Hand-over note, supermarket visit

The chain loses sales to empty shelves and wrong price labels, and staff check them by hand. They want a retail inventory scanning robot: it drives the aisles during opening hours, photographs shelves and labels, and returns to its dock by itself. We would build 150 a year.

What they need:
- Pictures of everything from 150 to 1,650 mm above the floor, on one side, with the robot's near flank 450 mm from the shelf.
- No more than 500 mm wide or long and 1.7 m tall. Two people lift it into a van, so 60 kg at most.
- At least 0.6 m/s, and 8 hours on a charge at an average draw of 85 W.
- Tiled floors, sometimes wet from mopping, with 5 mm mat edges and 3 degree ramps.
- It sees people and trolleys all round, stops within 0.3 m, stops when it touches someone, and stops short of steps. A standing adult must reach the emergency stop.
- If power fails on a ramp it must stay put, yet staff must be able to wheel a dead robot away.
- Shoppers lean on things. It must bear 200 N down on anything near the top that a hand can hang on, and on any flat top that invites a bag. A 65 N push near the top, toward the shelf side, must not damage it.

The existing dock is fixed. Its two sprung fingers press level against the robot's rear, centred 71.5 and 122.5 mm above the floor, upper one positive. Each needs a face about 50 x 15 mm. It gives 29.4 V and 6 A, and has an infrared beacon between the fingers.

Cost matters, but this is a middle-priced machine and has to look finished. The maker builds service robots in small batches. There is no money for steel moulds, and two fitters build each robot at the bench.

# The design

**What the brief turns into**

I take 53 kg (520 N) for the drive sums. The mass budget is 47 kg, but a tally of the pieces is estimated at 53 kg. The hard cases are a tall, narrow robot that gets pushed, wet tile, and a camera view that needs distance.

**Seeing a whole shelf from a narrow robot**

1. *The mast stands at the edge away from the shelf.* The fronts of the lenses sit 112 mm beyond the base's axis and the near flank 218 mm before it. The lenses are therefore 450 + 330 = 780 mm from the shelf. Lenses on the axis would have 668 mm, and at 50 degrees would cover 623 mm of height instead of 727.
2. *Three fixed cameras, not one on a lift.* They sit at 565, 1,015 and 1,355 mm and tilt 15 degrees either way, set once and locked. With 50 degree lenses and the outer two tilted fully, the fields overlap at the shelf and run from near the floor to about 2.0 m. A lift would add a drive and a guide, and would slow the scan. Eight LED strips flank the lenses.
3. *An aluminium 40 x 40 profile carries the mast.* A 65 N push at 1,410 mm gives 65 x 0.99 = 64 N m above the gussets. On about 6,200 mm³ that is 10 MPa, with about 2.5 mm of bending. A load-bearing 3 mm ABS shell would have roughly an eighth of the stiffness, and it could not come off for service.

**Keeping a tall mast upright on a small base**

4. *Weight goes low.* The floor plate is 15 mm steel and the 5.2 kg battery sits in it. A steel block of 60 x 120 x 60 mm (3.4 kg), 162 mm out on the shelf side, helps to balance the mast.
5. *Hub motors drive the two 165 mm wheels.* Only 72 mm lies between tyre and battery on each side, too short for a 100 mm gearmotor in line with the axle. A 3 degree ramp at 0.5 m/s² needs 53 x (0.51 + 0.5) + 10 for rolling = 64 N. That is 2.6 N m a wheel, against 4 rated and 10 peak. With the whole weight on one wheel, the flatted axle sees 520 N x 30 mm / 260 mm³ = 60 MPa.
6. *The wheels are sprung as one cradle.* Six rigid wheels would lift a drive wheel over a dip. Separately sprung wheels would let the mast lean. Two steel ties join the wheel carriers, which slide 10 mm each way on four rods. Four springs of 3.58 N/mm, pressed 14 mm, give 200 N. With the cradle's own 76 N, the drive wheels press down with 276 N, and four castors take the rest.

**A clear view all round**

7. *The laser scanner sits inside the base and looks through a 22 mm slit.* On the deck, the mast would hide more than 70 degrees. In the slit, four 12 mm posts carry everything above, and a cable duct stands in line with one of them. Together they hide about 20 degrees, the widest shadow being 7.4.
8. *Other sensors fill the gaps.* A depth camera in the head looks 50 degrees down at the way ahead. Three sonars and three drop sensors sit at the front, with two drop sensors at the rear. A hollow safety edge covers the front 120 degrees and a ribbon switch behind a rubber skirt covers the rest.

**Stopping, and moving when dead**

9. *The motors brake.* Rated torque gives 8 N m / 0.0825 m = 97 N, or 1.8 m/s². From 0.7 m/s that is 0.14 m. Wet tile at 0.3 friction gives 83 N and 0.16 m.
10. *Without power, relays join the motor phases through resistors.* A key switch opens them, so staff can wheel the robot. Friction brakes would hold on a ramp, but these hub motors have none. The latching stop button on the mast cuts the drive relay and the driver's enable input directly.

**Surfaces that people lean on**

11. *The head hangs on a 6 mm aluminium arm.* 200 N acts 110 mm from the cut-out's end, where the arm is 51 mm wide: 22 N m / 306 mm³ = 72 MPa, against about 160 MPa yield.
12. *A 3 mm aluminium bridge carries the deck.* It spans 140 mm over the image computer. Its mean stress is at most 7 N m / 66 mm³ = 106 MPa.
13. *One smoked polycarbonate panel covers deck and mast face.* It hides cameras and lights, and gives access to them after ten screws: two free the head, eight the panel.

**Power and cables**

14. The 25.2 V, 30 Ah pack holds 756 Wh, and 8 hours at 85 W takes 680. Diodes keep the charging contacts dead from within. Battery and motor leads stay in the base. One duct takes the cables through the slit, and those for the mast climb beside the profile. No lead is tied to the drum or the panel.

**Making 150 a year without steel moulds**

- Cone, mast base and mast shell: vacuum-formed 3 mm ABS, shaped to leave simple forms.
- Drum: two ABS halves, laser-cut flat and rolled hot.
- Head and curved bezels: nylon powder printing, because undercuts and rebates cost no tool. The straight rails are sawn from an extruded ABS profile.
- Plates and brackets: laser-cut steel or aluminium, bent where needed, with folds clear of holes. Only the head arm's upper screw hole ends 1.7 mm from its fold, and must be drilled after bending.
- Wheel carriers and mast foot: milled, because their bores must line up.
- Posts, standoffs and rod sockets: turned from bar.
- Bought: wheels, castors, battery, driver, computers, cameras, scanner, sensors and switches.

**Assembly and service**

1. Fit lugs, battery straps and contact block to the floor plate, then spacers and castor shelves.
2. Add rods, carriers and ties, then racks, boards, lower harness and springs.
3. Close with the middle plate. Fit sensor brackets, and the wheels from below.
4. Fit safety edges and slit liner, then the deck plate with mast foot and profile.
5. Lower the scanner through the deck plate. Add image computer and deck support.
6. Fit formers, cameras, lights and mast harness, then shells, panel and head.
7. Fit the drum halves, then the battery from below.

Each drum half comes off the standing robot after four screws.

**Check against the brief**

- Picture height: to be tested, with the lenses of 50 degrees upright that the cameras are bought with. So is whether price labels can be read from pictures taken on the move.
- Size: met, at 436 wide, 444 long and 1,527 mm tall over the stop button.
- Mass: met as drawn, at a 47 kg budget and an estimated 53 kg. To be weighed, and again with the wider base, which brings it close to 60 kg.
- Speed: met, at 81 rpm, 0.7 m/s.
- 8 hours: missed with an aged pack, and to be tested with a new one. A new, full pack has a tenth in hand, but the charging diodes take part of the dock's 29.4 V, so the pack never fills quite. With a fifth lost it holds 605 Wh, enough for 7.1 hours. The pack must grow to 40 Ah: 806 Wh with a fifth lost, which leaves some for the diodes. Its size, and the room for it between the wheels, have to be worked out.
- Ramps: met, also wet (64 N against 83 N of grip).
- Mopping water: to be tested on the hub motors and on the brake board, which hangs over the right wheel's open well.
- 5 mm mats: met dry. The front castors, at an estimated 138 N, need 138 x 15/20 = 103 N, against 166 N of grip at 0.6. That is just over the 97 N of rated torque, so it takes a moment of peak torque. Missed from creep on wet tile, which gives 83 N. Firmer springs must press the drive wheels down with 380 N at 60 kg (589 N). The front castors then keep about 209 x 138/244 = 118 N and need 118 x 15/20 + 10 for rolling = 99 N, against 114 N. Whether the drive wheels themselves climb a wet edge is to be tested: they need a friction of 28.3/77.5 = 0.37 there, or a run-up.
- All-round view: missed. The scan plane is covered but for the 20 degrees, but things that overhang it at the sides and rear may go unseen. More depth cameras must cover these; how many is to be worked out.
- Stop in 0.3 m: not shown yet. On level wet tile, braking takes 0.16 m and leaves 0.2 s to react, which has to be measured. Down a wet ramp, (83 - 27) / 53 = 1.06 m/s² would take 0.23 m from 0.7 m/s and leave 0.1 s to react. The controller therefore takes ramps, which its map marks, at 0.6 m/s: 0.17 m, leaving 0.2 s: to be tested. Braking without power is estimated at 0.2 m on dry tile.
- Stop on touch: missed above the safety edges, which end 35 mm over the floor. A crouching shopper's knee can meet the drum first, so drum and mast need touch sensing too. At the edges: to be tested, from the 0.1 m/s that the controller keeps near obstacles.
- Steps: to be tested. The front sensors look 31 degrees down. The middle one sees the floor 440 mm ahead of the axis and the trailing castors stand at 133, so it looks 307 mm ahead of them: 160 for a wet stop and 147 for 0.2 s of reaction. At 45 degrees it would see only 340 mm ahead and leave about 50 mm. The outer two, turned 42 degrees aside, see 440 x 0.74 = 327 mm ahead, which leaves 34 mm. A stairwell's corner that the middle one misses must therefore be seen by the depth camera first. Wet tile also returns less light at the flatter angle. The wider base must keep the 300 mm ahead of the trailing castors.
- Emergency stop in reach: met, on top of the mast, 1.53 m above the floor, where a standing adult can press it.
- Staying put on a ramp without power: missed. It creeps at an estimated 0.1 m/s. It needs hub motors with spring-applied brakes and a hand release.
- Wheeling a dead robot: met as drawn, with the key. The new brakes must be freed too, so their hand release must be within reach from outside the drum.
- 200 N on head and deck: the head's arm holds by calculation, also with the load at the lid's tip (29 N m, 95 MPa). The nylon lid, the mast's ABS top, the bridge near its edge and the panel beyond the bridge: to be tested.
- 65 N push: missed. The mast bears it, but the robot starts to heel at an estimated 45 N toward the shelf, 39 N away from it and 23 N forward, and topples at 52 to 63 N. That is the price of the narrow base. The base must grow to just under 500 mm, wheels and castors with it, and weight must be saved higher up, as the wider plates alone add about 7 kg and 60 kg is the limit. At that weight, and with the shortest lever up from 141 to 169 mm, it topples at an estimated 52 x 60/53 x 169/141 = 71 N. That is less than a tenth above 65 N: to be tested from every side.
- Dock: met for heights, at 71.5 and 122.5 mm with the upper one positive, and for faces, at 54 x 17 mm against 50 x 15. The skirt stands 2 mm further out than the contacts, so the fingers must reach over it. Their reach has to be measured on the dock; if it is too short, the contacts must stand further out. Finding the dock unaided: to be tested.
- No steel moulds: met, though the rails' profile needs an extrusion die. Cost: not costed. Finished look: to be judged on the first painted robot. Bench time: to be timed.

One hazard stays open: the robot must be laid down to change its battery. Each robot needs a tilting stand that lowers it, so that nobody is caught under as much as 60 kg. The stand has yet to be designed.

**Still to do**

1. Draw in the wider base, the weight saved higher up, the braked hub motors with their hand release, the added depth cameras, the touch sensing on drum and mast, the tilting stand, the firmer springs and the larger pack; the model that follows has none of these yet.
2. Hold its release until all are in. Springs and pack come last, as they need the new weight and the draw of the added brakes and cameras.

design.py (build123d, millimetres) builds the pieces and their assembly, and ends with product, the parts list, where each made piece names the folder of its shop programs. Its other words: bodies: what moves as one, the first standing still; joins: how the copies of a body hold; joints: a tree, each at 0 in the pose drawn; stops: copies that meet at the end of a range; rolls: how it runs on the floor; springs: their two ends; cables: drawn only; order: each copy with the way it comes from, and how far; show: about six seconds of the product at work; along: threaded on before the wire is fixed; yearly: how many are made in a year; spec: the ratings, loads, sizes and flows of such a product; drives: what moves each axis. Part 1 of 4:

FILE: design.py
"""Shelf inspection robot: a round two-wheel base that drives toward +y, and a mast at +x whose cameras look toward -x."""

import functools
import math
from bisect import bisect
from itertools import accumulate

from build123d import *


# ---------------------------------------------------------------- outside
BASE_R = 210
WALL = 3  # of all shells
GLUE = 0.1  # bond line
SEAM_GAP = 0.4
SKIRT_Z, SKIRT_T = 15, 6  # it ends at the floor plate's top, so that the drum's halves slide off over it
DRUM_Z, SLIT_Z, BAND_Z, CONE_Z = 36, 273, 295, 316
DECK_Z, SEAM_Z, SHOULDER_Z, TOP_Z = 434, 960, 1495, 1523
BAND_DRAFT = 1.1  # the band narrows upward to leave its tool
CREASE_ROUND = 4  # each side of the edge between band and cone
DECK_X, DECK_HALF, DECK_CORNER = -79, 121, 42
FACE_X, SWEEP_R = 113, 74  # the flat face of the mast, and the curve in which the deck sweeps up into it
MAST_BACK, MAST_FULL, MAST_POWER = 191, 90, 2.8
CROWN_BACK, CROWN_HALF = 162, 30  # the flat on top of the mast
CROWN = [(SHOULDER_Z, 0), (SHOULDER_Z + 5, 0.06), (TOP_Z - 2, 0.84), (TOP_Z, 1)]  # height, part of the way in to that flat
CROWN_DRAFT = 3  # degrees
SPLIT_X, SPLIT_LEAN, SPLIT_KNEE_Z = FACE_X - SWEEP_R, 25, 308  # the seam between cone and mast base
SPLIT_GAP = 1  # takes up the shells' shrinkage and trimming
LAP_W, LAP_T, LAP_Z = 15, 2.5, (324, 424)  # the strip behind that seam: width under each shell, thickness, from and to
CONE_R = BASE_R - BAND_DRAFT
# Level sections of cone and mast base: height, front, corner radius, half width, back, fullness of the back (2 is an ellipse)
ROWS = [
    (CONE_Z, -CONE_R, CONE_R, CONE_R, CONE_R, 2),
    (375, -144, 122, 163, 208, 2.25),
    (DECK_Z, DECK_X, DECK_CORNER, DECK_HALF, 205, 2.6),
    (470, -52, DECK_CORNER, 109, 203, 2.7),
    (510, -46, DECK_CORNER, 102, 201, MAST_POWER),
    (600, -46, DECK_CORNER, 94, 198, MAST_POWER),
    (760, -46, DECK_CORNER, MAST_FULL, 193, MAST_POWER),
    (900, -46, DECK_CORNER, MAST_FULL, MAST_BACK, MAST_POWER),
    (SEAM_Z, -46, DECK_CORNER, MAST_FULL, MAST_BACK, MAST_POWER),
]
SECTIONS, SECTION_POINTS = 36, 24

BEZEL_W, BEZEL_H, BEZEL_ROUND = 8, 6, 4.5
LEDGE_W, LEDGE_H, LEDGE_RIB = 6, 3.4, 4  # carries the panel
RAIL_LAP = 12  # the straight rails are of the shells' own plastic, and lap so far inside their edge
BEZEL_JOINT_Z = 760  # the bezel parts at the shells' seams, and is joined here to straight rails
PANEL_T, PANEL_PLAY = 2, 0.6
PANEL_SCREW_Y, PANEL_HOLE = 23, 4  # two in each former but the lowest, with room for the panel to grow
MAGNET_AT, MAGNET_D, MAGNET_T, MAGNET_GAP = (-54, 70), 6, 3, 0.2  # hold the panel's front down
PANEL_SEAT = GLUE + LEDGE_H + GLUE  # of the panel's back above the shells' edge
CROSS = [(0, 11), (14, 7), (25, 4)]  # lit marks on the deck: distance from the middle, diameter

VENT_FROM, VENT_STEP, VENT_COLUMNS = 40, 3.6, 8  # degrees round the drum from the contacts
VENT_Z, VENT_PITCH, VENT_ROWS, VENT_D = 194, 8, 7, 3
CONTACT_Z, CONTACT_PITCH, CONTACT_W, CONTACT_H, CONTACT_PROUD = 97, 51, 54, 17, 6
DOCK_EYE_X, DOCK_EYE_D = 13, 4
BAND_SCREW_Z, BAND_SCREWS = 306, (24.5, 155.5, -65.5, -114.5)  # degrees from the contacts
MAST_BASE_SCREW = 90  # one more holds the mast base's part of the band

HEAD_TIP, HEAD_HALF, HEAD_Z, HEAD_SPLIT_Z = -26, 45, 1463, 1505
HEAD_CHIN_R, HEAD_CHAMFER = 22, 5
HEAD_TOP_TIP, HEAD_TOP_HALF = -5, 22
LID_LIP, LID_BLEND = 3, 8  # the lid stands out over the tip, and its slopes run into each other
INSERT_X, INSERT_Z, INSERT_CORNER = -1, 1512, 6
WINDOW_X, WINDOW_Z, WINDOW_R = -20, 1473, 16
STOP_X, STOP_D = 140, 26

# ---------------------------------------------------------------- running gear
CLEAR = {3: 3.4, 4: 4.5, 5: 5.5, 6: 6.6, 8: 9}  # ISO 273 clearance holes
PITCH = {3: 0.5, 4: 0.7, 5: 0.8, 6: 1, 8: 1.25}
SHEET_T, SHEET_R = 2, 2  # brackets and their inside bend radius
FLOOR_R, FLOOR_Z, FLOOR_T = 209, 35, 15  # its top face; thick, to keep the mast's weight from tipping the robot
FLOOR_CHAMFER = 0.5  # on the underside, where a hand lifts the robot or changes a wheel or the battery
WHEEL_D, WHEEL_W, TRACK = 165, 45, 320
AXLE_D, AXLE_FLATS, AXLE_BORE = 15, 12, 7
WELL = (52, 169, 14)  # opening through which a drive wheel drops out, and its corner radius
AXLE_WELL_X, AXLE_WELL_W = 98, 48  # the same for its axle and clamp
LEAD_NOTCH_X, LEAD_NOTCH_W = 82, 12  # the same for its lead, through floor plate and battery tray
TRAVEL = 10  # of the suspension, each way
ROD_X, ROD_Y, ROD_D, ROD_PLAY = 115, 45, 12, 0.04
CARRIER_W, CARRIER_L, CARRIER_H = 30, 140, 60
TIE_T, TIE_H, TIE_SCREWS, TIE_THREAD = 3, 44, 28, 11  # two ties make one cradle of the carriers, so the robot can't lean on its springs
SADDLE_W, SADDLE_DEPTH = 56, 30
AXLE_PROUD, AXLE_SLOT = 0.5, 15.2  # the axle stands out of its slot, so that the clamp bears on it
CLAMP_Y, CLAMP_L, CLAMP_T, CLAMP_THREAD = 14, 44, 8, 16
BUSH_D, BUSH_L, BUSH_FLANGE, BUSH_WALL, BUSH_PRESS = 14, 12, 20, 1, 0.04
BUFFER_D, BUFFER_T = 18, 4
SOCKET_FLOOR, ROD_FOOT_D = 6, 22
SEAT_D, SEAT_COLLAR_D, SEAT_COLLAR_T = 19, 28, 6
SPRING_D, SPRING_WIRE, SPRING_COILS, SPRING_FREE = 27, 2.8, 12, 117  # 50 N as fitted: the drive wheels carry a good half of the weight
CASTOR_X, CASTOR_Y, CASTOR_WELL_D = 63, 148, 84  # as far fore and aft as they can swivel; sideways the robot stands on its drive wheels
CASTOR_D, CASTOR_W, CASTOR_H, CASTOR_TRAIL = 50, 20, 70, 15
CASTOR_PLATE, CASTOR_HOLES, CASTOR_T = 60, 48, 2
SHELF_R, SHELF_Y, SHELF_T = 206, 86, 6  # its rim backs the drum against a kick
SHELF_NOTCH_W, SHELF_NOTCH_Y = 80, 180
SPACER_D, POST_D, POST_THREAD = 14, 12, 19
SPACERS, PILLAR, STANDOFFS = [(-122, -112), (0, -155), (122, -112)], (0, -98), [(-152, -100), (152, -100)]  # on the rear shelf; the front one is the same turned round
PLATE_R, MIDDLE_Z, MIDDLE_T = 205, 250, 4
MIDDLE_WINDOW, MIDDLE_WINDOW_AT = (70, 50, 12), [(x, y) for x in (-58, 58) for y in (-145, 145)]  # for air
LINER_T, LINER_SPACER = 3, (16, 12.5)
LUG_ANGLES, LUG_W, LUG_R, LUG_SCREW = (-90, 90), 44, 190, (6, 197.5)  # behind the drum's seams
DRUM_SCREW_ANGLE, DRUM_HOLE = 4, 4  # degrees each side of a seam
INSERT_D, BLIND_THREAD = 4, 8  # the hole for an M3 heat-set insert, and the depth of small threads in the floor plate
BUMPER_ARC, BUMPER_T, BUMPER_WALL, BUMPER_ROUND = 120, 17, 2, 6  # hollow safety edge across the front, unbroken
RIBBON_T, RIBBON_H = 3, 12  # switch behind the skirt, round flanks and rear, unbroken
BUMPER_LEADS, BUMPER_WELL_R, BUMPER_WELL_D, BUMPER_BORE = (174, -42), 194, 16, 4.2  # their leads go in through the plate's rim
LEAD_SLEEVE = (4, 2.5, 8)  # lines each of those drillings
WEIGHT, WEIGHT_X, WEIGHT_SCREWS, WEIGHT_THREAD = (60, 120, 60), -162, 80, 15  # over the left wheel, to balance the mast

# ---------------------------------------------------------------- supply, boards and sensors
BATTERY, BATTERY_PLUG = (130, 132, 162), (25, -45)  # its socket is off centre: turned round, it stops 10 short
GRIP, GRIP_BAR = (90, 56, 28), (14, 8)  # the handle sunk in its underside
PLUG_NOSE, PLUG_ENTERS, PLUG_SCREWS, PLUG_FLANGE, PLUG_BACK = (18, 11), 10, 28, 3, 8  # the blind-mate plug that it slides onto
GUIDE_W, GUIDE_T, GUIDE_CHEEK, GUIDE_DROP, GUIDE_SCREWS = 40, 6, 6, 35, 24  # carries that plug and leads the pack onto it
BATTERY_PLAY = 0.5
HATCH = (133, 141, 3)  # the battery goes in from below
TRAY_T, TRAY_W, TRAY_H, TRAY_L, TRAY_EAR, TRAY_SCREWS = 3, 122, 36, 180, 88, (164, 66)
STRAP_W, STRAP_Y, STRAP_SCREWS = 20, 18, 164  # two straps, between which the motor leads pass
PAD_L, PAD_T, PAD_SQUEEZE = 100, 8, 2.6  # thick enough to take up the pack's tolerance
RACK_R, RACK_H, RACK_FOOT, RACK_SCREW = 114, 147, 22, (55, 13)
RACK_WASHER = (10, 5.3, 1)  # ISO 7089; it keeps the screw's tip off the castor's plate
BOARD_RACK_W, DRIVER_RACK_W = 196, 228
TRIM_L, TRIM_GRIP, TRIM_WALL = 188, 5, 1.5  # on the racks' edges, under the cables
HOLDER_X, HOLDER_D, HOLDER_Z, HOLDER_T, LEAD_X, LEAD_D = 93, 10, 190, 5, 80.5, 6  # grip the motor leads above their slack
BOARD_T, BOARD_Y, BOARD_LIFT, BOARD_EDGE = 1.6, 79, 8, 5
POWER_BOARD, POWER_BOARD_X = (120, 130), 37
FUSE_PEG, FUSE_PEG_D = (-24.6, 35.75), 2.4  # locates the fuse holder
CONTROLLER, CONTROLLER_X = (66, 130), -64
POWER_PLUGS = {"battery": (-46, 27), "drive": (46, 27), "charge": (-46, -6), "switch": (-27, -57), "stop": (54, -6), "navigation": (-9, -57), "image": (7, -57),
               "light 1": (22, -57), "light 2": (36, -57), "fan": (54, -46), "control": (-53, -37), "enable": (54, -20), "brake": (54, -33)}
CONTROLLER_PLUGS = {**{name: (-26, 45 - 18 * k) for k, name in enumerate(("host", "sonar 3", "drop 3", "bumper 2", "sonar 2", "drop 2"))},
                    **{name: (26, 45 - 18 * k) for k, name in enumerate(("driver", "sonar 1", "drop 1", "bumper 1", "dock", "power"))},
                    "drop 4": (-7, -58), "drop 5": (7, -58)}
BRAKE_BOARD, BRAKE_BOARD_X = (56, 116), 164  # under the middle plate, over the right wheel
BRAKE_PLUGS = {"left": (0, -50), "right": (0, 50), "coils": (-22, 0), "left release": (0, -36), "right release": (0, 36)}
CASE, CASE_EAR, CASE_X, CASE_Y = (88, 108, 32), 11, 57, 68  # motor driver and computers
CASE_SCREWS, PORT_PITCH, PORT_H = (100, 84), 16, 6
IMAGE_X = -20  # all its screws lie under the deck's opening
VENT_UNIT_ANGLE, VENT_UNIT_R, VENT_UNIT_Z = 46, 187, 212  # fan and speaker
VENT_BRACKET_W, VENT_BRACKET_FOOT, VENT_BRACKET_SCREW = 56, 16, (16, 10)
FAN_S, FAN_T, FAN_HOLES, FAN_BORE, FAN_HUB, FAN_CUT = 50, 15, 40, 47.2, 25, 44
SPEAKER_S, SPEAKER_HOLES, SPEAKER_CUT, SPEAKER_DEEP, SPEAKER_FLANGE = 40, 33, 37, 18, 1
SENSOR_ANGLES, SENSOR_R, SENSOR_W, SENSOR_FOOT, SENSOR_SCREW = (138, 180, 222), 201, 32, 20, (9, 13)  # brackets behind the front drum
SONAR_Z, SONAR_HEAD, SONAR_L, SENSOR_HOLE = 190, (20, 4), 22, 22
DROP_KNEE, DROP_TILT, DROP_TAB, DROP_ALONG, DROP_WINDOW = 25, 31, 27, 17, (14, 24)  # the front drop sensors see the floor 440 from the axis
DROP_ANGLES, DROP_R, DROP_VIEW = (-10.5, 10.5), 197.5, 12  # the rear ones look straight down, behind the castors
DROP_S, DROP_H, DROP_SCREWS, DROP_HOLE = 14, 16, 22, 9
PUSH_D, PUSH_HOLE, PUSH_L, PUSH_STROKE = 16, 16.5, 26, 2  # 16 mm panel switches
GASKET_T, GASKET_SQUEEZE = 1, 0.15  # under the stop switch, which faces up
POWER_SWITCH_Z = 218  # on the middle sensor bracket
RELEASE_ANGLE, RELEASE_BODY, RELEASE_NECK, RELEASE_FLATS, RELEASE_BARREL = 165, (28, 28, 45), 7, 15, 11  # key switch that frees the brake, beside the power switch
BLOCK_FRONT, BLOCK_BACK, BLOCK_FOOT, BLOCK_FOOT_T, BLOCK_SCREW = 204, 186, 168, 8, (15, 176)
BLOCK_RELIEF = (6, 5)  # over the drop sensors' ears
CONTACT_T, CONTACT_LEG, CONTACT_SCREW_Y = 1, 26, 196
EYE_D, EYE_L = 5, 20
LIDAR_D, LIDAR_BASE_H, LIDAR_H, LIDAR_EYE, LIDAR_SCREWS = 76, 18, 42, 34, 44
LIDAR_LEAD, LIDAR_LEAD_D, LIDAR_PLAY = (0, 22), 14, 2
ADAPTER_R, ADAPTER_EARS, ADAPTER_EAR_W = 44, 3, 12  # the lidar stands on an adapter that is screwed down from above

# ---------------------------------------------------------------- upper frame
DECK_PLATE_Z, DECK_PLATE_T = 301, 5  # its top face
POSTS = [(150, -65), (150, 65), (-115, -115), (-115, 115)]
DUCT_AT, DUCT_D, DUCT_BORE, DUCT_COLLAR = (171, 74), 24, 20, 28  # in the shadow of a post
DECK_WINDOW, DECK_WINDOW_AT = (90, 36, 12), [(-20, -120), (-20, 120)]  # for air
TAB_W, TAB_R, TAB_H, TAB_SCREW = 36, 192, 11, (12, 197.5)
SPINE_X, SPINE_S, SPINE_TOP, SPINE_CORNER, SPINE_CORE, SPINE_THREAD = 163, 40, 1475, 4, 6.8, 25  # 40 x 40 profile with slot 8
SLOT_LIP = 4.5
SLOT = [(4, 21), (4, 15.5), (10, 15.5), (10, 12.2), (5.6, 7.8)]  # half a slot, from the profile's middle
SPINE_VOID, SPINE_VOID_AT = 4.5, 15
FOOT_X, FOOT_S, FOOT_T, FOOT_POCKET, FOOT_BOLTS = 142, 98, 12, 3, 70
DOWEL_D, DOWEL_PRESS = 6, 0.03  # both are tight in the foot; the rear one places it, in an H7 hole of the deck plate
DOWEL_SLOT_L, DOWEL_PLAY = 8, 0.05  # the front one only clocks it, in a slot that points at that hole
GUSSET_T, GUSSET_FROM, GUSSET_TOP, GUSSET_FLANGE = 3, 100, 420, 49
GUSSET_SCREWS_X, GUSSET_SCREW_Y, GUSSET_SCREWS_Z = (125, 160), 38, (350, 400)
FORMER_PITCH, FORMER_T, FORMER_X, FORMER_BRIDGE, FORMER_NOTCH, FORMER_CORNER = 225, 20, 118, 10, 22, 3.5
FORMER_HALF, FORMER_HUB, FORMER_CHEEK, SPINE_PLAY = 67.5, 26, 7, 0.3  # formers and ribs pass between the rails' ledges
RIB_X, RIB_SCREW_Y = 132, 59  # where the shells' ribs meet the formers
NOSE_W, INSERT_DEPTH = 12, 8  # the formers' seats for the panel
SLEEVE_D, SLEEVE_PRESS = 11, 0.16  # its hole, wider than the screw's head, and the interference
PILOT_D, PILOT_DEPTH = 2.3, 10
FORMERS_Z = [SEAM_Z + FORMER_PITCH * k for k in (-2, -1, 0, 1, 2)]
RIBS_Z = FORMERS_Z[1:]
RISER, RISER_D = (152, 38), 22  # cable ways beside the spine
STRIP_Y, STRIP_W, STRIP_L, STRIP_SCREWS, STRIP_PLUG = 46, 14, 223, 214, 92
DIFFUSER = (16, 176)  # wide enough for four fifths of the light
CAMERAS_Z, CAMERA_X, CAMERA_S, CAMERA_T, CAMERA_TILT = (565, 1015, 1355), 129, 38, 10, 15
CAMERA_LOCK, CAMERA_SCREWS, CAMERA_BRACKET_H, LENS_D, LENS_L, LENS_WINDOW_D = 13, 56, 74, 14, 12, 26
HOOD_D, HOOD_L = 36, 8  # keeps the strips' stray light from a lens
ARM_T, ARM_R, ARM_Z, ARM_TIP, ARM_HALF, ARM_SCREWS_Z = 6, 9, 1476, -4, 38, (1433, 1456)  # bears 200 N on the head's tip
HEAD_WALL, HEAD_SCREWS_X, HEAD_BOSS_D = 4, (6, 90), 9
DEPTH_CAMERA, DEPTH_CAMERA_X, DEPTH_CAMERA_SCREWS = (90, 25, 25), 48, 45
DEPTH_TILT, DEPTH_SETBACK = 50, 4.5  # it looks down at the way ahead, from 0.3 to 3.9 m, square through its window
FACET_X, FACET_L, FACET_FRAME, WINDOW_LEDGE = 0, 30, 3.5, 3  # that window slants under the head's front side
CRADLE_W, CRADLE_END, CRADLE_SCREW_Y, ARM_CUT = 60, -30, -22, (116, 13)
SUPPORT_X, SUPPORT_Y, SUPPORT_T, SUPPORT_FOOT, SUPPORT_SCREWS = (-46, 36), 70, 3, 92, (58, 166)  # bears what is put on the deck
LAMP_BOARD, LAMP_PLUG, LIGHT_GUIDE_D = 66, (-17, 17), 62
ANTENNA, ANTENNA_Y, ANTENNA_Z = (60, 14, 0.6), 97, 425  # held out from the deck support, clear of its metal and of the panel
ANTENNA_STEM, ANTENNA_T, ANTENNA_SCREWS = (30, 20), 3, (16, 12)

AXLE_Z = WHEEL_D / 2
CARRIER_Z = AXLE_Z - AXLE_FLATS / 2 + AXLE_PROUD
CARRIER_TOP = CARRIER_Z + CARRIER_H
FLOOR_UNDER, MIDDLE_UNDER, DECK_UNDER = FLOOR_Z - FLOOR_T, MIDDLE_Z - MIDDLE_T, DECK_PLATE_Z - DECK_PLATE_T
SHELF_Z = CASTOR_H + SHELF_T
ROD_L = MIDDLE_UNDER - FLOOR_Z - 2 * SOCKET_FLOOR
ROD_FOOT_L = CARRIER_Z - BUSH_WALL - TRAVEL - BUFFER_T - FLOOR_Z
SEAT_L = MIDDLE_UNDER - (CARRIER_TOP + BUSH_WALL + TRAVEL + BUFFER_T)
SPRING_L = MIDDLE_UNDER - SEAT_COLLAR_T - CARRIER_TOP
SPACER_L, STANDOFF_L, POST_L = CASTOR_H - FLOOR_Z, MIDDLE_UNDER - SHELF_Z, DECK_UNDER - MIDDLE_Z
DRUM_INSIDE = BASE_R - WALL
FOOT_Z = DECK_PLATE_Z + FOOT_T
LUG_H = SLIT_Z - LINER_T - MIDDLE_Z
LUGS_Z = (FLOOR_Z, MIDDLE_Z)
BUMPER_Z = FLOOR_Z - FLOOR_T / 2
STANDOFF_REACH = SHEET_T + BOARD_LIFT
LIDAR_Z = MIDDLE_Z + SHEET_T
SUPPORT_MIDDLE = sum(SUPPORT_X) / 2
SPINE_Z, SPINE_FRONT = FOOT_Z - FOOT_POCKET, SPINE_X - SPINE_S / 2
HEAD_BACK = FACE_X - BEZEL_H
SWEEP_L = SWEEP_R * math.pi / 2

MIN_Z = (Align.CENTER, Align.CENTER, Align.MIN)
MAX_Z = (Align.CENTER, Align.CENTER, Align.MAX)


def block(xs, ys, zs, mode=Mode.ADD):
    """A box between two x, two y and two z, in the part being built."""
    with Locations((min(xs), min(ys), min(zs))):
        Box(abs(xs[1] - xs[0]), abs(ys[1] - ys[0]), abs(zs[1] - zs[0]), align=Align.MIN, mode=mode)


def around(angle, r):
    """The point at radius r, so many degrees round from the contacts toward the mast."""
    return r * math.sin(math.radians(angle)), -r * math.cos(math.radians(angle))


def facing(angle, r, z):
    """A place on the drum's circle whose z points outward and whose y points up."""
    return Rot(0, 0, angle) * Location((0, -r, z), (90, 0, 0))


# ---------------------------------------------------------------- cone and mast
def row_at(z):
    """The section's sizes at any height, on curves through ROWS that never overshoot."""
    rates = [[(v - u) / (b[0] - a[0]) for u, v in zip(a, b)] for a, b in zip(ROWS, ROWS[1:])]
    slopes = [rates[0], *([2 * p * q / (p + q) if p * q > 0 else 0 for p, q in zip(a, b)] for a, b in zip(rates, rates[1:])), rates[-1]]
    k = min(max(bisect([row[0] for row in ROWS], z) - 1, 0), len(ROWS) - 2)
    h = ROWS[k + 1][0] - ROWS[k][0]
    t = (z - ROWS[k][0]) / h
    return [(1 + 2 * t) * (1 - t) ** 2 * a + t * (1 - t) ** 2 * h * p + t * t * (3 - 2 * t) * b + t * t * (t - 1) * h * q for a, b, p, q in zip(ROWS[k], ROWS[k + 1], slopes[k], slopes[k + 1])]


def half_width(x, z):
    _, _, _, half, back, power = row_at(min(max(z, CONE_Z), SEAM_Z))
    return half * (1 - (max(x, 0) / back) ** power) ** (1 / power)


MAST_HALF = half_width(FACE_X, SEAM_Z)


def spaced(fine, count):
    """Points at even steps along a fine polyline."""
    run = [0, *accumulate((b - a).length for a, b in zip(fine, fine[1:]))]
    spots = [(bisect(run, s := run[-1] * k / count) - 1, s) for k in range(1, count)]
    return [fine[0], *(fine[i] + (fine[i + 1] - fine[i]) * ((s - run[i]) / (run[i + 1] - run[i])) for i, s in spots), fine[-1]]


def half_outline(row):
    z, front, corner, half, back, power = row
    quarter = [k * math.pi / 400 for k in range(201)]
    nose = [Vector(front + corner * (1 - math.cos(a)), half - corner * (1 - math.sin(a)), z) for a in quarter]
    tail = [Vector(back * math.sin(a) ** (2 / power), half * math.cos(a) ** (2 / power), z) for a in quarter[:-1]]
    return spaced([Vector(front, 0, z), *nose, *tail, Vector(back, 0, z)], SECTION_POINTS)


def ring_points(z, wall=0):
    """Points round the section at z, or round the room that lies one wall inside the sloping skin."""
    here, above = (points + [Vector(p.X, -p.Y, p.Z) for p in points[-2:0:-1]] for points in (half_outline(row_at(z)), half_outline(row_at(z + 1))))
    inward = [(here[(k + 1) % len(here)] - here[k - 1]).normalized().cross(Vector(0, 0, 1)) for k in range(len(here))]
    return [p + n * wall * math.hypot(1, (q - p).dot(n)) for p, q, n in zip(here, above, inward)]


def ring(points):
    return Wire([Edge.make_spline(points, periodic=True, parameters=list(range(len(points) + 1)))])


def round_points(r, z):
    return [Vector(p.X * r / CONE_R, p.Y * r / CONE_R, z) for p in ring_points(CONE_Z)]


def band_r(z):
    return BASE_R - BAND_DRAFT * (z - BAND_Z) / (CONE_Z - BAND_Z)


@functools.cache
def skin(wall=0, past=0):
    """Band, cone and mast base as one body; with a wall, the room inside. It runs on by past at both ends."""
    low, crease = (round_points(band_r(z) - wall, z) for z in (CONE_Z - CREASE_ROUND, CONE_Z - 0.42 * wall))
    start = CONE_Z + CREASE_ROUND - 0.5 * wall
    high = ring_points(start, wall)
    band = Solid.make_loft([ring(round_points(band_r(BAND_Z - past) - wall, BAND_Z - past)), ring(low)], ruled=True)
    blend = Solid.make_loft([ring([a * (1 - t) ** 2 + b * (2 * t * (1 - t)) + c * t**2 for a, b, c in zip(low, crease, high)]) for t in (0, 0.33, 0.67, 1)])
    body = Solid.make_loft([ring(high), *(ring(ring_points(CONE_Z + (SEAM_Z - CONE_Z) * k / SECTIONS, wall)) for k in range(1, SECTIONS + 1))])
    return body.fuse(blend, band, *([Solid.extrude(body.faces().sort_by(Axis.Z)[-1], (0, 0, past))] if past else []))


def split_x(z):
    return SPLIT_X + (DECK_Z - max(z, SPLIT_KNEE_Z)) * math.tan(math.radians(SPLIT_LEAN))


@functools.cache
def make_cone():
    with BuildPart() as cone:
        add(skin())
        add(skin(WALL, 10), mode=Mode.SUBTRACT)
        with BuildSketch(Plane.XZ):
            Polygon((-2 * BASE_R, SLIT_Z), (split_x(SLIT_Z) - SPLIT_GAP, SLIT_Z), (split_x(SPLIT_KNEE_Z) - SPLIT_GAP, SPLIT_KNEE_Z), (SPLIT_X - SPLIT_GAP, DECK_Z), (-2 * BASE_R, DECK_Z), align=None)
        extrude(amount=2 * BASE_R, both=True, mode=Mode.INTERSECT)
        with Locations(*(facing(angle, BASE_R + 1, BAND_SCREW_Z) for angle in BAND_SCREWS)):
            Cylinder(CLEAR[3] / 2, 2 * WALL, align=MAX_Z, mode=Mode.SUBTRACT)
    return cone.part


@functools.cache
def make_mast_base():
    top = SEAM_Z - SEAM_GAP
    with BuildPart() as base:
        add(skin())
        add(skin(WALL, 10), mode=Mode.SUBTRACT)
        with BuildSketch(Plane.XZ):
            with BuildLine():
                Polyline((FACE_X, DECK_Z + SWEEP_R), (FACE_X, top), (2 * BASE_R, top), (2 * BASE_R, SLIT_Z), (split_x(SLIT_Z), SLIT_Z), (split_x(SPLIT_KNEE_Z), SPLIT_KNEE_Z), (SPLIT_X, DECK_Z))
                CenterArc((SPLIT_X, DECK_Z + SWEEP_R), SWEEP_R, 270, 90)
            make_face()
        extrude(amount=2 * BASE_R, both=True, mode=Mode.INTERSECT)
        with Locations(facing(MAST_BASE_SCREW, BASE_R + 1, BAND_SCREW_Z)):
            Cylinder(CLEAR[3] / 2, 2 * WALL, align=MAX_Z, mode=Mode.SUBTRACT)
    return base.part


@functools.cache
def make_rear_lap():
    """Bonded inside the cone along its seam; the mast base lies dry on its other half, flush with the cone."""
    with BuildPart() as lap:
        with BuildSketch(Plane.XZ):
            Polygon(*((split_x(z) + LAP_W, z) for z in LAP_Z), *((split_x(z) - LAP_W, z) for z in LAP_Z[::-1]), align=None)
        extrude(amount=BASE_R)
        add(skin(WALL + GLUE), mode=Mode.INTERSECT)
        add(skin(WALL + GLUE + LAP_T), mode=Mode.SUBTRACT)
    return lap.part


def make_front_lap():
    with BuildPart() as lap:
        add(make_rear_lap())
        mirror(about=Plane.XZ, mode=Mode.REPLACE)
    return lap.part


def d_outline(z, front, inset=0):
    """Points round the D of the mast at height z, from x = front back, and so far inside the skin."""
    _, _, _, half, back, power = row_at(min(z, SEAM_Z))
    start = math.asin((front / back) ** (power / 2))
    turns = [start + (math.pi / 2 - start) * k / 300 for k in range(300)]
    side = spaced([*(Vector(back * math.sin(a) ** (2 / power), half * math.cos(a) ** (2 / power)) for a in turns), Vector(back, 0)], SECTION_POINTS // 2)
    points = side + [Vector(p.X, -p.Y) for p in side[-2::-1]]
    return [p + t.cross(Vector(0, 0, 1)) * inset for p, t in zip(points, tangents(points))]


def tangents(points):
    return [(points[min(k + 1, len(points) - 1)] - points[max(k - 1, 0)]).normalized() for k in range(len(points))]


def d_wire(points):
    return Wire([Edge.make_spline(points, parameters=list(range(len(points)))), Edge.make_line(points[-1], points[0])])


@functools.cache
def mast_body(wall=0, past=0):
    """The upper mast with its chamfered top; with a wall, the room inside."""
    slope, rings = math.tan(math.radians(CROWN_DRAFT)), []
    for z, part in [(SEAM_Z - past, 0), *CROWN]:
        long, wide = 1 + part * ((CROWN_BACK - FACE_X) / (MAST_BACK - FACE_X) - 1), 1 + part * (CROWN_HALF / MAST_HALF - 1)
        rings.append([Vector(FACE_X + (p.X - FACE_X) * long, p.Y * wide, z - (p.X - FACE_X) * long * slope * part) for p in d_outline(SEAM_Z, FACE_X - 20)])
    if wall:
        normals = [[t.cross(q - p).normalized() for p, q, t in zip(low, high, tangents(low))] for low, high in zip(rings, rings[1:])]
        normals = [normals[0], *normals, [Vector(-slope, 0, -1).normalized()] * len(rings[0])]
        rings = [[p + (m + n) * (wall / (1 + m.dot(n))) for p, m, n in zip(*three)] for three in zip(rings, normals, normals[1:])]
    return Solid.make_loft([d_wire(points) for points in rings], ruled=True)


def crown_place(x):
    return Location((FACE_X, 0, TOP_Z), (0, CROWN_DRAFT, 0)) * Pos(x - FACE_X, 0, 0)


@functools.cache
def make_mast_shell():
    with BuildPart() as shell:
        add(mast_body())
        add(mast_body(WALL, 10), mode=Mode.SUBTRACT)
        split(bisect_by=Plane.YZ.offset(FACE_X))
        with Locations(crown_place(STOP_X)):
            Cylinder(PUSH_HOLE / 2, 4 * WALL, mode=Mode.SUBTRACT)
    return shell.part


# ---------------------------------------------------------------- bezel and panel
def bezel_place(s):
    """The bezel's outer edge, s along the shells' edge from the start of the sweep: z is square to the panel, x runs toward the top."""
    a = min(max(s, 0), SWEEP_L) / SWEEP_R
    x, z = SPLIT_X + SWEEP_R * math.sin(a) + min(s, 0), DECK_Z + SWEEP_R * (1 - math.cos(a)) + max(s - SWEEP_L, 0)
    y = DECK_HALF if s <= 0 else half_width(x, z) + DECK_HALF - half_width(SPLIT_X, DECK_Z)
    return Location((x, y, z), (0, -math.degrees(a), 0))


def run_at(z):
    return SWEEP_L + z - DECK_Z - SWEEP_R


def panel_half(s):
    return bezel_place(min(s, run_at(BEZEL_JOINT_Z))).position.Y - BEZEL_W - PANEL_PLAY


RAIL_Y = bezel_place(run_at(BEZEL_JOINT_Z)).position.Y
PANEL_TOP = HEAD_Z - SEAM_GAP
RAIL_L, LOWER_RAIL_L = PANEL_TOP - SEAM_Z, SEAM_Z - SEAM_GAP - BEZEL_JOINT_Z - GLUE
PANEL_FRONT, PANEL_CORNER = DECK_X + BEZEL_W + PANEL_PLAY, DECK_CORNER - BEZEL_W - PANEL_PLAY
PANEL_BACK_X, PANEL_BACK_Z = FACE_X - PANEL_SEAT, DECK_Z + PANEL_SEAT
SWEEP_RUNS = [SWEEP_L * k / 10 for k in range(11)]
TAPER_RUNS = [SWEEP_L + (run_at(BEZEL_JOINT_Z) - SWEEP_L) * k / 10 for k in range(11)]
CROSS_MARKS = [(0, 0, CROSS[0][1])] + [(*around(a, r), d) for r, d in CROSS[1:] for a in (0, 90, 180, 270)]
PANEL_SCREWS = [(y, z) for y in (-PANEL_SCREW_Y, PANEL_SCREW_Y) for z in RIBS_Z]
MAGNET_SEAT = PANEL_BACK_Z - 2 * MAGNET_T - MAGNET_GAP
DIFFUSERS = [(y, z + FORMER_PITCH / 2) for y in (-STRIP_Y, STRIP_Y) for z in FORMERS_Z[:-1]]


@functools.cache
def bezel_section():
    """x = 0 is the outer edge, y = 0 the shells' edge."""
    with BuildSketch() as section:
        inner, seat = -BEZEL_W - LEDGE_W, GLUE + LEDGE_H
        Polygon((0, GLUE), (0, BEZEL_H), (-BEZEL_W, BEZEL_H), (-BEZEL_W, seat), (inner, seat), (inner, -LEDGE_RIB), (-BEZEL_W, -LEDGE_RIB), (-BEZEL_W, GLUE), align=None)
        fillet(section.vertices().sort_by_distance((0, BEZEL_H, 0))[0], BEZEL_ROUND)
    return section.face()


def bezel_across(s):
    return bezel_place(s) * Plane.YZ.location * bezel_section()


def make_deck_bezel():
    corner = Axis((DECK_X + DECK_CORNER, DECK_HALF - DECK_CORNER, 0), (0, 0, 1))
    side = bezel_across(DECK_X + DECK_CORNER - SPLIT_X)
    with BuildPart() as bezel:
        extrude(side.rotate(corner, 90), DECK_HALF - DECK_CORNER, dir=(0, -1, 0))
        revolve(side, corner, 90)
        extrude(side, SPLIT_X - GLUE - DECK_X - DECK_CORNER, dir=(1, 0, 0))
        with BuildSketch(Plane.XY.offset(DECK_Z - LEDGE_RIB)):  # bed of a magnet
            SlotCenterPoint((MAGNET_AT[0] - LEDGE_W + 1, MAGNET_AT[1]), MAGNET_AT, MAGNET_D + 5)
        extrude(amount=MAGNET_SEAT + MAGNET_T - DECK_Z + LEDGE_RIB)
        with Locations((*MAGNET_AT, MAGNET_SEAT)):
            Cylinder(MAGNET_D / 2 + GLUE, MAGNET_T, align=MIN_Z, mode=Mode.SUBTRACT)
        mirror(about=Plane.XZ)
    return bezel.part


def make_front_bezel():
    with BuildPart() as bezel:
        loft([bezel_across(s) for s in SWEEP_RUNS])
        loft([bezel_across(s) for s in TAPER_RUNS])
    return bezel.part


def make_rear_bezel():
    with BuildPart() as bezel:
        add(make_front_bezel())
        mirror(about=Plane.XZ, mode=Mode.REPLACE)
    return bezel.part


def lap_x(depth):
    """The bond line inside the mast's wall, so far behind its edge, in the bezel's section."""
    near, far = (half_width(FACE_X + depth + way, SEAM_Z) for way in (-0.5, 0.5))
    return (near + far) / 2 - (WALL + GLUE) * math.hypot(1, near - far) - RAIL_Y


@functools.cache
def rail_section():
    """The bezel's section, with a leg that lies along the inside of the shell."""
    with BuildSketch() as section:
        inner, seat, root, tip = -BEZEL_W - LEDGE_W, GLUE + LEDGE_H, lap_x(0), lap_x(RAIL_LAP)
        Polygon((0, GLUE), (0, BEZEL_H), (-BEZEL_W, BEZEL_H), (-BEZEL_W, seat), (inner, seat), (inner, GLUE),
                (root - WALL, GLUE), (tip - WALL, -RAIL_LAP), (tip, -RAIL_LAP), (root, GLUE), align=None)
        fillet(section.vertices().sort_by_distance((0, BEZEL_H, 0))[0], BEZEL_ROUND)
        fillet(section.vertices().sort_by_distance((root - WALL, GLUE, 0))[0], WALL / 2)
        chamfer(section.vertices().sort_by_distance((tip, -RAIL_LAP, 0))[0], 0.5)
    return section.face()


def bezel_rail(length):
    with BuildPart() as rail:
        extrude(rail_section(), length / 2, both=True)
    return rail.part


def make_bezel_rail():
    return bezel_rail(RAIL_L)


def make_lower_rail():
    return bezel_rail(LOWER_RAIL_L)


@functools.cache
def make_panel():
    across = lambda s: Pos(0, -bezel_place(s).position.Y) * bezel_place(s) * Pos(0, 0, PANEL_SEAT + PANEL_T / 2) * Face.make_rect(2 * panel_half(s), PANEL_T, Plane.YZ)
    edge = [(panel_half(s), bezel_place(s).position.Z) for s in TAPER_RUNS]
    with BuildPart() as panel:
        with BuildSketch(Plane.XY.offset(PANEL_BACK_Z)) as deck:
            with Locations((PANEL_FRONT, 0)):
                Rectangle(SPLIT_X - PANEL_FRONT, 2 * panel_half(0), align=(Align.MIN, Align.CENTER))
            fillet(deck.vertices().group_by(Axis.X)[0], PANEL_CORNER)
            for x, y, d in CROSS_MARKS:
                with Locations((x, y)):
                    Circle(d / 2, mode=Mode.SUBTRACT)
        extrude(amount=PANEL_T)
        loft([across(s) for s in SWEEP_RUNS])
        with BuildSketch(Plane.YZ.offset(PANEL_BACK_X)):
            with BuildLine():
                for side in (-1, 1):
                    Spline(*((side * y, z) for y, z in edge))
                Line((-edge[0][0], edge[0][1]), edge[0])
                Polyline(edge[-1], (edge[-1][0], PANEL_TOP), (-edge[-1][0], PANEL_TOP), (-edge[-1][0], edge[-1][1]))
            make_face()
            with Locations(*((0, z) for z in CAMERAS_Z)):
                Circle(LENS_WINDOW_D / 2, mode=Mode.SUBTRACT)
            with Locations(*PANEL_SCREWS):
                Circle(PANEL_HOLE / 2, mode=Mode.SUBTRACT)
            with Locations(*DIFFUSERS):
                SlotOverall(DIFFUSER[1], DIFFUSER[0], rotation=90, mode=Mode.SUBTRACT)
        extrude(amount=PANEL_T, dir=(-1, 0, 0))
    return panel.part


def make_lens_window():
    with BuildPart() as window:
        Cylinder(LENS_WINDOW_D / 2 - GLUE, PANEL_T, align=MIN_Z)
    return window.part


def make_lens_hood():
    return tube(HOOD_D, LENS_WINDOW_D, HOOD_L)


def make_diffuser():
    with BuildPart() as diffuser:
        with BuildSketch():
            SlotOverall(DIFFUSER[1] - 2 * GLUE, DIFFUSER[0] - 2 * GLUE)
        extrude(amount=PANEL_T)
    return diffuser.part


def make_light_guide():
    with BuildPart() as guide:
        Cylinder(LIGHT_GUIDE_D / 2, PANEL_T, align=MAX_Z)
        for x, y, d in CROSS_MARKS:
            with Locations((x, y)):
                Cylinder(d / 2 - 2 * GLUE, PANEL_T, align=MIN_Z)
    return guide.part


# ---------------------------------------------------------------- head
def bent(points, t=SHEET_T, r=SHEET_R):
    """The section of a bent sheet whose middle runs through the points; r is the inside radius."""
    points = [Vector(p) for p in points]
    normals = [(b - a).normalized().cross(Vector(0, 0, 1)) for a, b in zip(points, points[1:])]
    mitres = [m * (t / 2) for m in (normals[0], *((a + b) / (1 + a.dot(b)) for a, b in zip(normals, normals[1:])), normals[-1])]
    with BuildSketch() as section:
        Polygon(*(p + m for p, m in zip(points, mitres)), *[p - m for p, m in zip(points, mitres)][::-1], align=None)
        for p, m, a, b in zip(points[1:], mitres[1:], normals, normals[1:]):
            outward = m if a.cross(b).Z > 0 else -m
            fillet(section.vertices().sort_by_distance(p + outward)[0], r + t)
            fillet(section.vertices().sort_by_distance(p - outward)[0], r)
    return section.face()


def window_outline(inset):
    with BuildSketch() as outline:
        with Locations((WINDOW_X + inset, WINDOW_Z + inset)):
            Rectangle(HEAD_BACK - WINDOW_X - 2 * inset, HEAD_SPLIT_Z - WINDOW_Z - 2 * inset, align=Align.MIN)
        fillet(outline.vertices().sort_by_distance((WINDOW_X, WINDOW_Z, 0))[0], WINDOW_R - inset)
    return outline.face()


FACET_WAY = Vector(math.sin(math.radians(DEPTH_TILT)), math.cos(math.radians(DEPTH_TILT)))  # in y and z, up the slanting window
FACET_IN = Vector(-FACET_WAY.Y, FACET_WAY.X)
FACET_LOW = Vector(HEAD_HALF - FACET_L * FACET_WAY.X, HEAD_Z)
DEPTH_BACK = FACET_LOW + FACET_WAY * FACET_L / 2 + FACET_IN * (DEPTH_SETBACK + DEPTH_CAMERA[2])
DEPTH_CAMERA_AT = Location((DEPTH_CAMERA_X, DEPTH_BACK.X, DEPTH_BACK.Y), (-90 - DEPTH_TILT, 0, 0))
DEPTH_SCREWS = [(-DEPTH_CAMERA_SCREWS / 2, 0), (DEPTH_CAMERA_SCREWS / 2, 0)]
CRADLE_SCREWS = [(DEPTH_CAMERA_X + x, CRADLE_SCREW_Y) for x, _ in DEPTH_SCREWS]


def facet_line(depth, short=0):
    """The head's front side in y and z, so far under its skin: up the slant, then upright. Both ends stop short by so much."""
    knee = FACET_LOW + FACET_WAY * FACET_L + (FACET_IN - Vector(1, 0)) * (depth / (1 - FACET_IN.X))
    return [FACET_LOW + FACET_IN * depth + FACET_WAY * short, knee, Vector(HEAD_HALF - depth, HEAD_SPLIT_Z - short)]


def make_head_housing():
    gable = [(RAIL_Y, HEAD_Z), *((RAIL_Y + part * (CROWN_HALF - RAIL_Y), z) for z, part in CROWN)]
    with BuildPart() as housing:
        with BuildSketch(Plane.XZ) as side:
            with Locations((HEAD_TIP, HEAD_Z)):
                Rectangle(HEAD_BACK - HEAD_TIP, HEAD_SPLIT_Z - HEAD_Z, align=Align.MIN)
            fillet(side.vertices().sort_by_distance((HEAD_TIP, HEAD_Z, 0))[0], HEAD_CHIN_R)
        extrude(amount=HEAD_HALF, both=True)
        chamfer([e for e in housing.edges() if abs(e.center().Y) > HEAD_HALF - 1 and e.center().X < HEAD_BACK - 1 and e.center().Z < HEAD_SPLIT_Z - 1], HEAD_CHAMFER)
        with BuildPart() as collar:  # carries the bezel on over the top of the mast
            with BuildSketch(Plane.YZ.offset(HEAD_BACK)):
                Polygon(*gable, *((-y, z) for y, z in gable[::-1]), align=None)
            extrude(amount=BEZEL_H - GLUE)
            chamfer([e for e in collar.edges().group_by(Axis.X)[0] if abs(e.center().Y) > CROWN_HALF + 10], BEZEL_ROUND / 2)
        with BuildSketch(Plane.XZ) as room:
            with Locations((HEAD_TIP + HEAD_WALL, HEAD_Z + HEAD_WALL)):
                Rectangle(HEAD_BACK - HEAD_TIP - HEAD_WALL, HEAD_SPLIT_Z - HEAD_Z, align=Align.MIN)
            fillet(room.vertices().sort_by_distance((HEAD_TIP, HEAD_Z, 0))[0], HEAD_CHIN_R - HEAD_WALL)
        extrude(amount=HEAD_HALF - HEAD_WALL, both=True, mode=Mode.SUBTRACT)
        block((HEAD_BACK, FACE_X), (HEAD_WALL - HEAD_HALF, HEAD_HALF - HEAD_WALL), (HEAD_Z + HEAD_WALL, HEAD_SPLIT_Z), Mode.SUBTRACT)
        extrude(Plane.XZ * window_outline(WINDOW_LEDGE), HEAD_HALF, dir=(0, -1, 0), mode=Mode.SUBTRACT)
        extrude(Pos(0, -HEAD_HALF) * (Plane.XZ * window_outline(0)), PANEL_T, both=True, mode=Mode.SUBTRACT)  # rebate for the window
        low, knee, _ = facet_line(FACET_FRAME)
        with BuildSketch(Plane.YZ.offset(FACET_X - HEAD_WALL)):  # frame of the slanting window
            Polygon(low, (low.X, HEAD_Z + HEAD_WALL / 2), (knee.X, HEAD_Z + HEAD_WALL / 2), knee, align=None)
        extrude(amount=FACE_X - GLUE - FACET_X + HEAD_WALL)
        with BuildSketch(Plane.YZ.offset(FACET_X)):  # its rebate
            Polygon(FACET_LOW, (HEAD_HALF, HEAD_Z), facet_line(0)[1], align=None)
            add(bent(facet_line(0), 2 * PANEL_T, PANEL_T))
        extrude(amount=HEAD_BACK - FACET_X, mode=Mode.SUBTRACT)
        opening = bent(facet_line(HEAD_WALL, WINDOW_LEDGE), 2 * HEAD_WALL, PANEL_T)
        extrude(Plane.YZ.offset(FACET_X + WINDOW_LEDGE) * opening, HEAD_BACK - FACET_X - 2 * WINDOW_LEDGE, dir=(1, 0, 0), mode=Mode.SUBTRACT)
        with Locations(*((x, 0, HEAD_Z) for x in HEAD_SCREWS_X)):
            Cylinder(HEAD_BOSS_D / 2 + 1, ARM_Z - ARM_T - HEAD_Z, align=MIN_Z)
            Cylinder(3.2, HEAD_WALL, align=MIN_Z, mode=Mode.SUBTRACT)
            Cylinder(CLEAR[3] / 2, ARM_Z - HEAD_Z, align=MIN_Z, mode=Mode.SUBTRACT)
    return housing.part


def make_head_window():
    with BuildPart() as window:
        extrude(window_outline(0.25), PANEL_T / 2, both=True)
    return window.part


def make_depth_window():
    with BuildPart() as window:
        section = bent(facet_line(PANEL_T / 2, 0.25), PANEL_T, PANEL_T)
        extrude(Plane.YZ.offset(FACET_X + 0.25) * section, HEAD_BACK - FACET_X - 0.5, dir=(1, 0, 0))
    return window.part

def make_depth_cradle():
    back, foot = DEPTH_BACK + FACET_IN * SHEET_T / 2, ARM_Z + SHEET_T / 2
    knee = back - FACET_WAY * ((back.Y - foot) / FACET_WAY.Y)
    with BuildPart() as cradle:
        extrude(Plane.YZ.offset(DEPTH_CAMERA_X) * bent([(CRADLE_END, foot), knee, back + FACET_WAY * 8]), CRADLE_W / 2, both=True)
        with Locations(*(DEPTH_CAMERA_AT * Pos(x, y) for x, y in DEPTH_SCREWS), *((x, y, ARM_Z + SHEET_T) for x, y in CRADLE_SCREWS)):
            Hole(CLEAR[3] / 2, SHEET_T)
    return cradle.part


def roof(depth):
    """The head's roof in y and z, so far under its skin, from the insert's lower edge over the top."""
    rise, run = TOP_Z - HEAD_SPLIT_Z, HEAD_HALF - HEAD_TOP_HALF
    normal = Vector(rise, run).normalized()
    low = Vector(HEAD_HALF - run * (INSERT_Z - HEAD_SPLIT_Z) / rise, INSERT_Z) - normal * depth
    high = Vector(HEAD_TOP_HALF, TOP_Z) - (normal + Vector(0, 1)) * (depth / (1 + normal.Y))
    return [low, high, Vector(-high.X, high.Y), Vector(-low.X, low.Y)]


def make_head_lid():
    back = HEAD_BACK - GLUE

    def frustum(inset, drop):
        for z, tip, half in ((HEAD_SPLIT_Z, HEAD_TIP - LID_LIP, HEAD_HALF), (TOP_Z, HEAD_TOP_TIP, HEAD_TOP_HALF)):
            yield Pos((tip + back) / 2, 0, z - drop) * Face.make_rect(back - tip - 2 * inset, 2 * half - 2 * inset)

    with BuildPart() as lid:
        loft(list(frustum(0, 0)))
        fillet([e for e in lid.edges() if e.center().Z > HEAD_SPLIT_Z + 1 and e.center().X < HEAD_TOP_TIP + 1], LID_BLEND)
        block((HEAD_TIP - LID_LIP + 1, back), (1 - HEAD_HALF, HEAD_HALF - 1), (HEAD_SPLIT_Z, TOP_Z), Mode.INTERSECT)
        loft(list(frustum(3, 5)), mode=Mode.SUBTRACT)
        with BuildPart(mode=Mode.SUBTRACT) as bed:  # of the insert
            with BuildSketch(Plane.YZ.offset(INSERT_X)):
                Polygon(*roof(-1), *roof(PANEL_T)[::-1], align=None)
            extrude(amount=back - INSERT_X)
            fillet(bed.edges().group_by(Axis.X)[0].group_by(Axis.Z)[0], INSERT_CORNER)
        with Locations(*((x, 0, ARM_Z) for x in HEAD_SCREWS_X)):
            Cylinder(HEAD_BOSS_D / 2, TOP_Z - ARM_Z - HEAD_WALL, align=MIN_Z)
            Cylinder(INSERT_D / 2, 10, align=MIN_Z, mode=Mode.SUBTRACT)
    return lid.part


def make_top_insert():
    low, high, *_ = roof(PANEL_T / 2 - GLUE)
    low += (high - low).normalized() * 0.6
    with BuildPart() as insert:
        section = bent([low, high, Vector(-high.X, high.Y), Vector(-low.X, low.Y)], PANEL_T, PANEL_T)
        extrude(Plane.YZ.offset(INSERT_X + 0.6) * section, HEAD_BACK - INSERT_X - 1, dir=(1, 0, 0))
        fillet(insert.edges().group_by(Axis.X)[0].group_by(Axis.Z)[0], INSERT_CORNER - 0.6)
    return insert.part


def make_head_bracket():
    x, z = SPINE_FRONT - ARM_T / 2, ARM_Z - ARM_T / 2
    with BuildPart() as arm:
        extrude(Plane.XZ * bent([(ARM_TIP, z), (x, z), (x, ARM_SCREWS_Z[0] - 11)], ARM_T, ARM_R), ARM_HALF, both=True)
        block((ARM_TIP, ARM_CUT[0]), (ARM_CUT[1], ARM_HALF), (ARM_Z - ARM_T, ARM_Z), Mode.SUBTRACT)  # room for the depth camera
        fillet(arm.edges().filter_by(Axis.Z).filter_by(lambda edge: edge.center().X < ARM_CUT[0] + 1), 4)
        with Locations(*((x, 0, ARM_Z) for x in HEAD_SCREWS_X)):
            Hole(CLEAR[3] / 2, ARM_T)
        with Locations(*((x, y, ARM_Z) for x, y in CRADLE_SCREWS)):
            Hole(1.5, ARM_T)
        with Locations(*(Location((SPINE_FRONT, 0, z), (0, 90, 0)) for z in ARM_SCREWS_Z)):
            Hole(CLEAR[6] / 2, ARM_T)
    return arm.part


# ---------------------------------------------------------------- where the screws go
def grid(dx, dy, at=(0, 0)):
    return [(at[0] + i * dx / 2, at[1] + j * dy / 2) for j in (-1, 1) for i in (-1, 1)]


def turned(points, *angles):
    return [tuple(Vector(p).rotate(Axis.Z, a))[:2] for a in angles for p in points]


def holes(points, d):
    """Holes in the sketch being built."""
    with Locations(*points):
        Circle(d / 2, mode=Mode.SUBTRACT)


def lead_notches():
    """The motor leads' notches in the sketch being built, open toward the wheels."""
    with PolarLocations((LEAD_NOTCH_X + ROD_X) / 2, 2):
        SlotCenterToCenter(ROD_X - LEAD_NOTCH_X, LEAD_NOTCH_W, mode=Mode.SUBTRACT)


def adapter_outline(play=0):
    """The lidar adapter with its ears; with play, the opening through which it lifts out."""
    with BuildSketch() as outline:
        Circle(LIDAR_D / 2 + play)
        with PolarLocations(ADAPTER_R / 2, ADAPTER_EARS):
            SlotCenterToCenter(ADAPTER_R, ADAPTER_EAR_W + 2 * play)
        fillet(outline.vertices().filter_by(lambda v: abs(Vector(v).length - LIDAR_D / 2 - play) < 0.01), 2)
    return outline.face()


RODS = [(x, y) for x in (-ROD_X, ROD_X) for y in (-ROD_Y, ROD_Y)]
REAR_CASTORS = [(-CASTOR_X, -CASTOR_Y), (CASTOR_X, -CASTOR_Y)]
CASTORS = turned(REAR_CASTORS, 0, 180)
CASTOR_SCREWS = [p for at in REAR_CASTORS for p in grid(CASTOR_HOLES, CASTOR_HOLES, at)]
RACK_SCREWS = [(x, -RACK_R - RACK_SCREW[1]) for x in (-RACK_SCREW[0], RACK_SCREW[0])]
COLUMNS = turned([*STANDOFFS, PILLAR], 0, 180)
LUG_HOLES = [(-LUG_SCREW[0], -LUG_SCREW[1]), (LUG_SCREW[0], -LUG_SCREW[1])]
LUG_SCREWS = turned(LUG_HOLES, *LUG_ANGLES)
DRUM_SCREWS = [(angle + way * DRUM_SCREW_ANGLE, z + LUG_H / 2) for z in LUGS_Z for angle in LUG_ANGLES for way in (-1, 1)]
SENSOR_HOLES = [(x, SENSOR_SCREW[1] - SENSOR_R) for x in (-SENSOR_SCREW[0], SENSOR_SCREW[0])]
SENSOR_SCREWS, RELEASE_SCREWS = turned(SENSOR_HOLES, *SENSOR_ANGLES), turned(SENSOR_HOLES, RELEASE_ANGLE)
LIDAR_FIXINGS, ADAPTER_SCREWS = grid(LIDAR_SCREWS, LIDAR_SCREWS), turned([(ADAPTER_R, 0)], *range(0, 360, 360 // ADAPTER_EARS))
TIE_HOLES = grid(2 * ROD_X, TIE_SCREWS)
TIE_THREADS = [Location((0, side * CARRIER_L / 2, (CARRIER_H + z) / 2), (-side * 90, 0, 0)) for side in (-1, 1) for z in (-TIE_SCREWS, TIE_SCREWS)]
WEIGHT_FIXINGS = [(WEIGHT_X, -WEIGHT_SCREWS / 2), (WEIGHT_X, WEIGHT_SCREWS / 2)]
DROP_EARS = [(-DROP_SCREWS / 2, 0), (DROP_SCREWS / 2, 0)]
DROP_FIXINGS = turned([(x, -DROP_R) for x, _ in DROP_EARS], *DROP_ANGLES)
DROP_SEAT = Location((0, -DROP_KNEE, -SHEET_T / 2), (DROP_TILT - 180, 0, 0)) * Pos(0, DROP_ALONG, SHEET_T / 2)
GUIDE_HOLES, STRAP_HOLES = ([(middle + x, 0) for x in (-pitch / 2, pitch / 2)] for middle, pitch in ((BATTERY_PLUG[0], GUIDE_SCREWS), (0, STRAP_SCREWS)))
GUIDE_FIXINGS, STRAP_FIXINGS = ([(x, y) for y in (-STRAP_Y, STRAP_Y) for x, _ in points] for points in (GUIDE_HOLES, STRAP_HOLES))
PLUG_FIXINGS = [(BATTERY_PLUG[0] + x, BATTERY_PLUG[1]) for x in (-PLUG_SCREWS / 2, PLUG_SCREWS / 2)]
TRAY_FIXINGS = grid(*TRAY_SCREWS)
HOLDERS = [(-HOLDER_X, 0), (HOLDER_X, 0)]
BLOCK_SCREWS = [(x, -BLOCK_SCREW[1]) for x in (-BLOCK_SCREW[0], BLOCK_SCREW[0])]
VENT_SCREWS = turned([(x, -VENT_UNIT_R - VENT_BRACKET_SCREW[1]) for x in (-VENT_BRACKET_SCREW[0], VENT_BRACKET_SCREW[0])], VENT_UNIT_ANGLE, -VENT_UNIT_ANGLE)
TAB_ANGLES = (*BAND_SCREWS, MAST_BASE_SCREW)
TAB_SCREWS = turned([(x, -TAB_SCREW[1]) for x in (-TAB_SCREW[0], TAB_SCREW[0])], *TAB_ANGLES)
FOOT_SCREWS = grid(FOOT_BOLTS, FOOT_BOLTS, (FOOT_X, 0))
DOWELS = [(FOOT_X, -FOOT_BOLTS / 2), (FOOT_X, FOOT_BOLTS / 2)]
GUSSET_FIXINGS = [(x, y) for y in (-GUSSET_SCREW_Y, GUSSET_SCREW_Y) for x in GUSSET_SCREWS_X]
IMAGE_SCREWS = grid(*CASE_SCREWS[::-1], (IMAGE_X, 0))
SUPPORT_FIXINGS = grid(*SUPPORT_SCREWS, (SUPPORT_MIDDLE, 0))
ANTENNA_HOLES = [Location((x, SUPPORT_Y + SUPPORT_T / 2, ANTENNA_Z - ANTENNA_SCREWS[1]), (-90, 0, 0)) for x in (-ANTENNA_SCREWS[0] / 2, ANTENNA_SCREWS[0] / 2)]
ANTENNA_HOLDERS = [Location((SUPPORT_MIDDLE, 0, 0), (0, 0, angle)) for angle in (180, 0)]
ANTENNA_FIXINGS = [holder * hole for holder in ANTENNA_HOLDERS for hole in ANTENNA_HOLES]
LAMP_HOLES = grid(LAMP_BOARD - 2 * BOARD_EDGE, LAMP_BOARD - 2 * BOARD_EDGE)
POWER_BOARD_HOLES, CONTROLLER_HOLES, BRAKE_BOARD_HOLES = (grid(w - 2 * BOARD_EDGE, h - 2 * BOARD_EDGE) for w, h in (POWER_BOARD, CONTROLLER, BRAKE_BOARD))
BRAKE_FIXINGS = [(BRAKE_BOARD_X + x, y) for x, y in BRAKE_BOARD_HOLES]
BOARD_HOLES = [(x + dx, BOARD_Y + dy) for x, points in ((POWER_BOARD_X, POWER_BOARD_HOLES), (CONTROLLER_X, CONTROLLER_HOLES)) for dx, dy in points]
CASE_HOLES = [p for x in (-CASE_X, CASE_X) for p in grid(*CASE_SCREWS, (x, CASE_Y))]
CONTACTS_Z = (CONTACT_Z - CONTACT_PITCH / 2, CONTACT_Z + CONTACT_PITCH / 2)
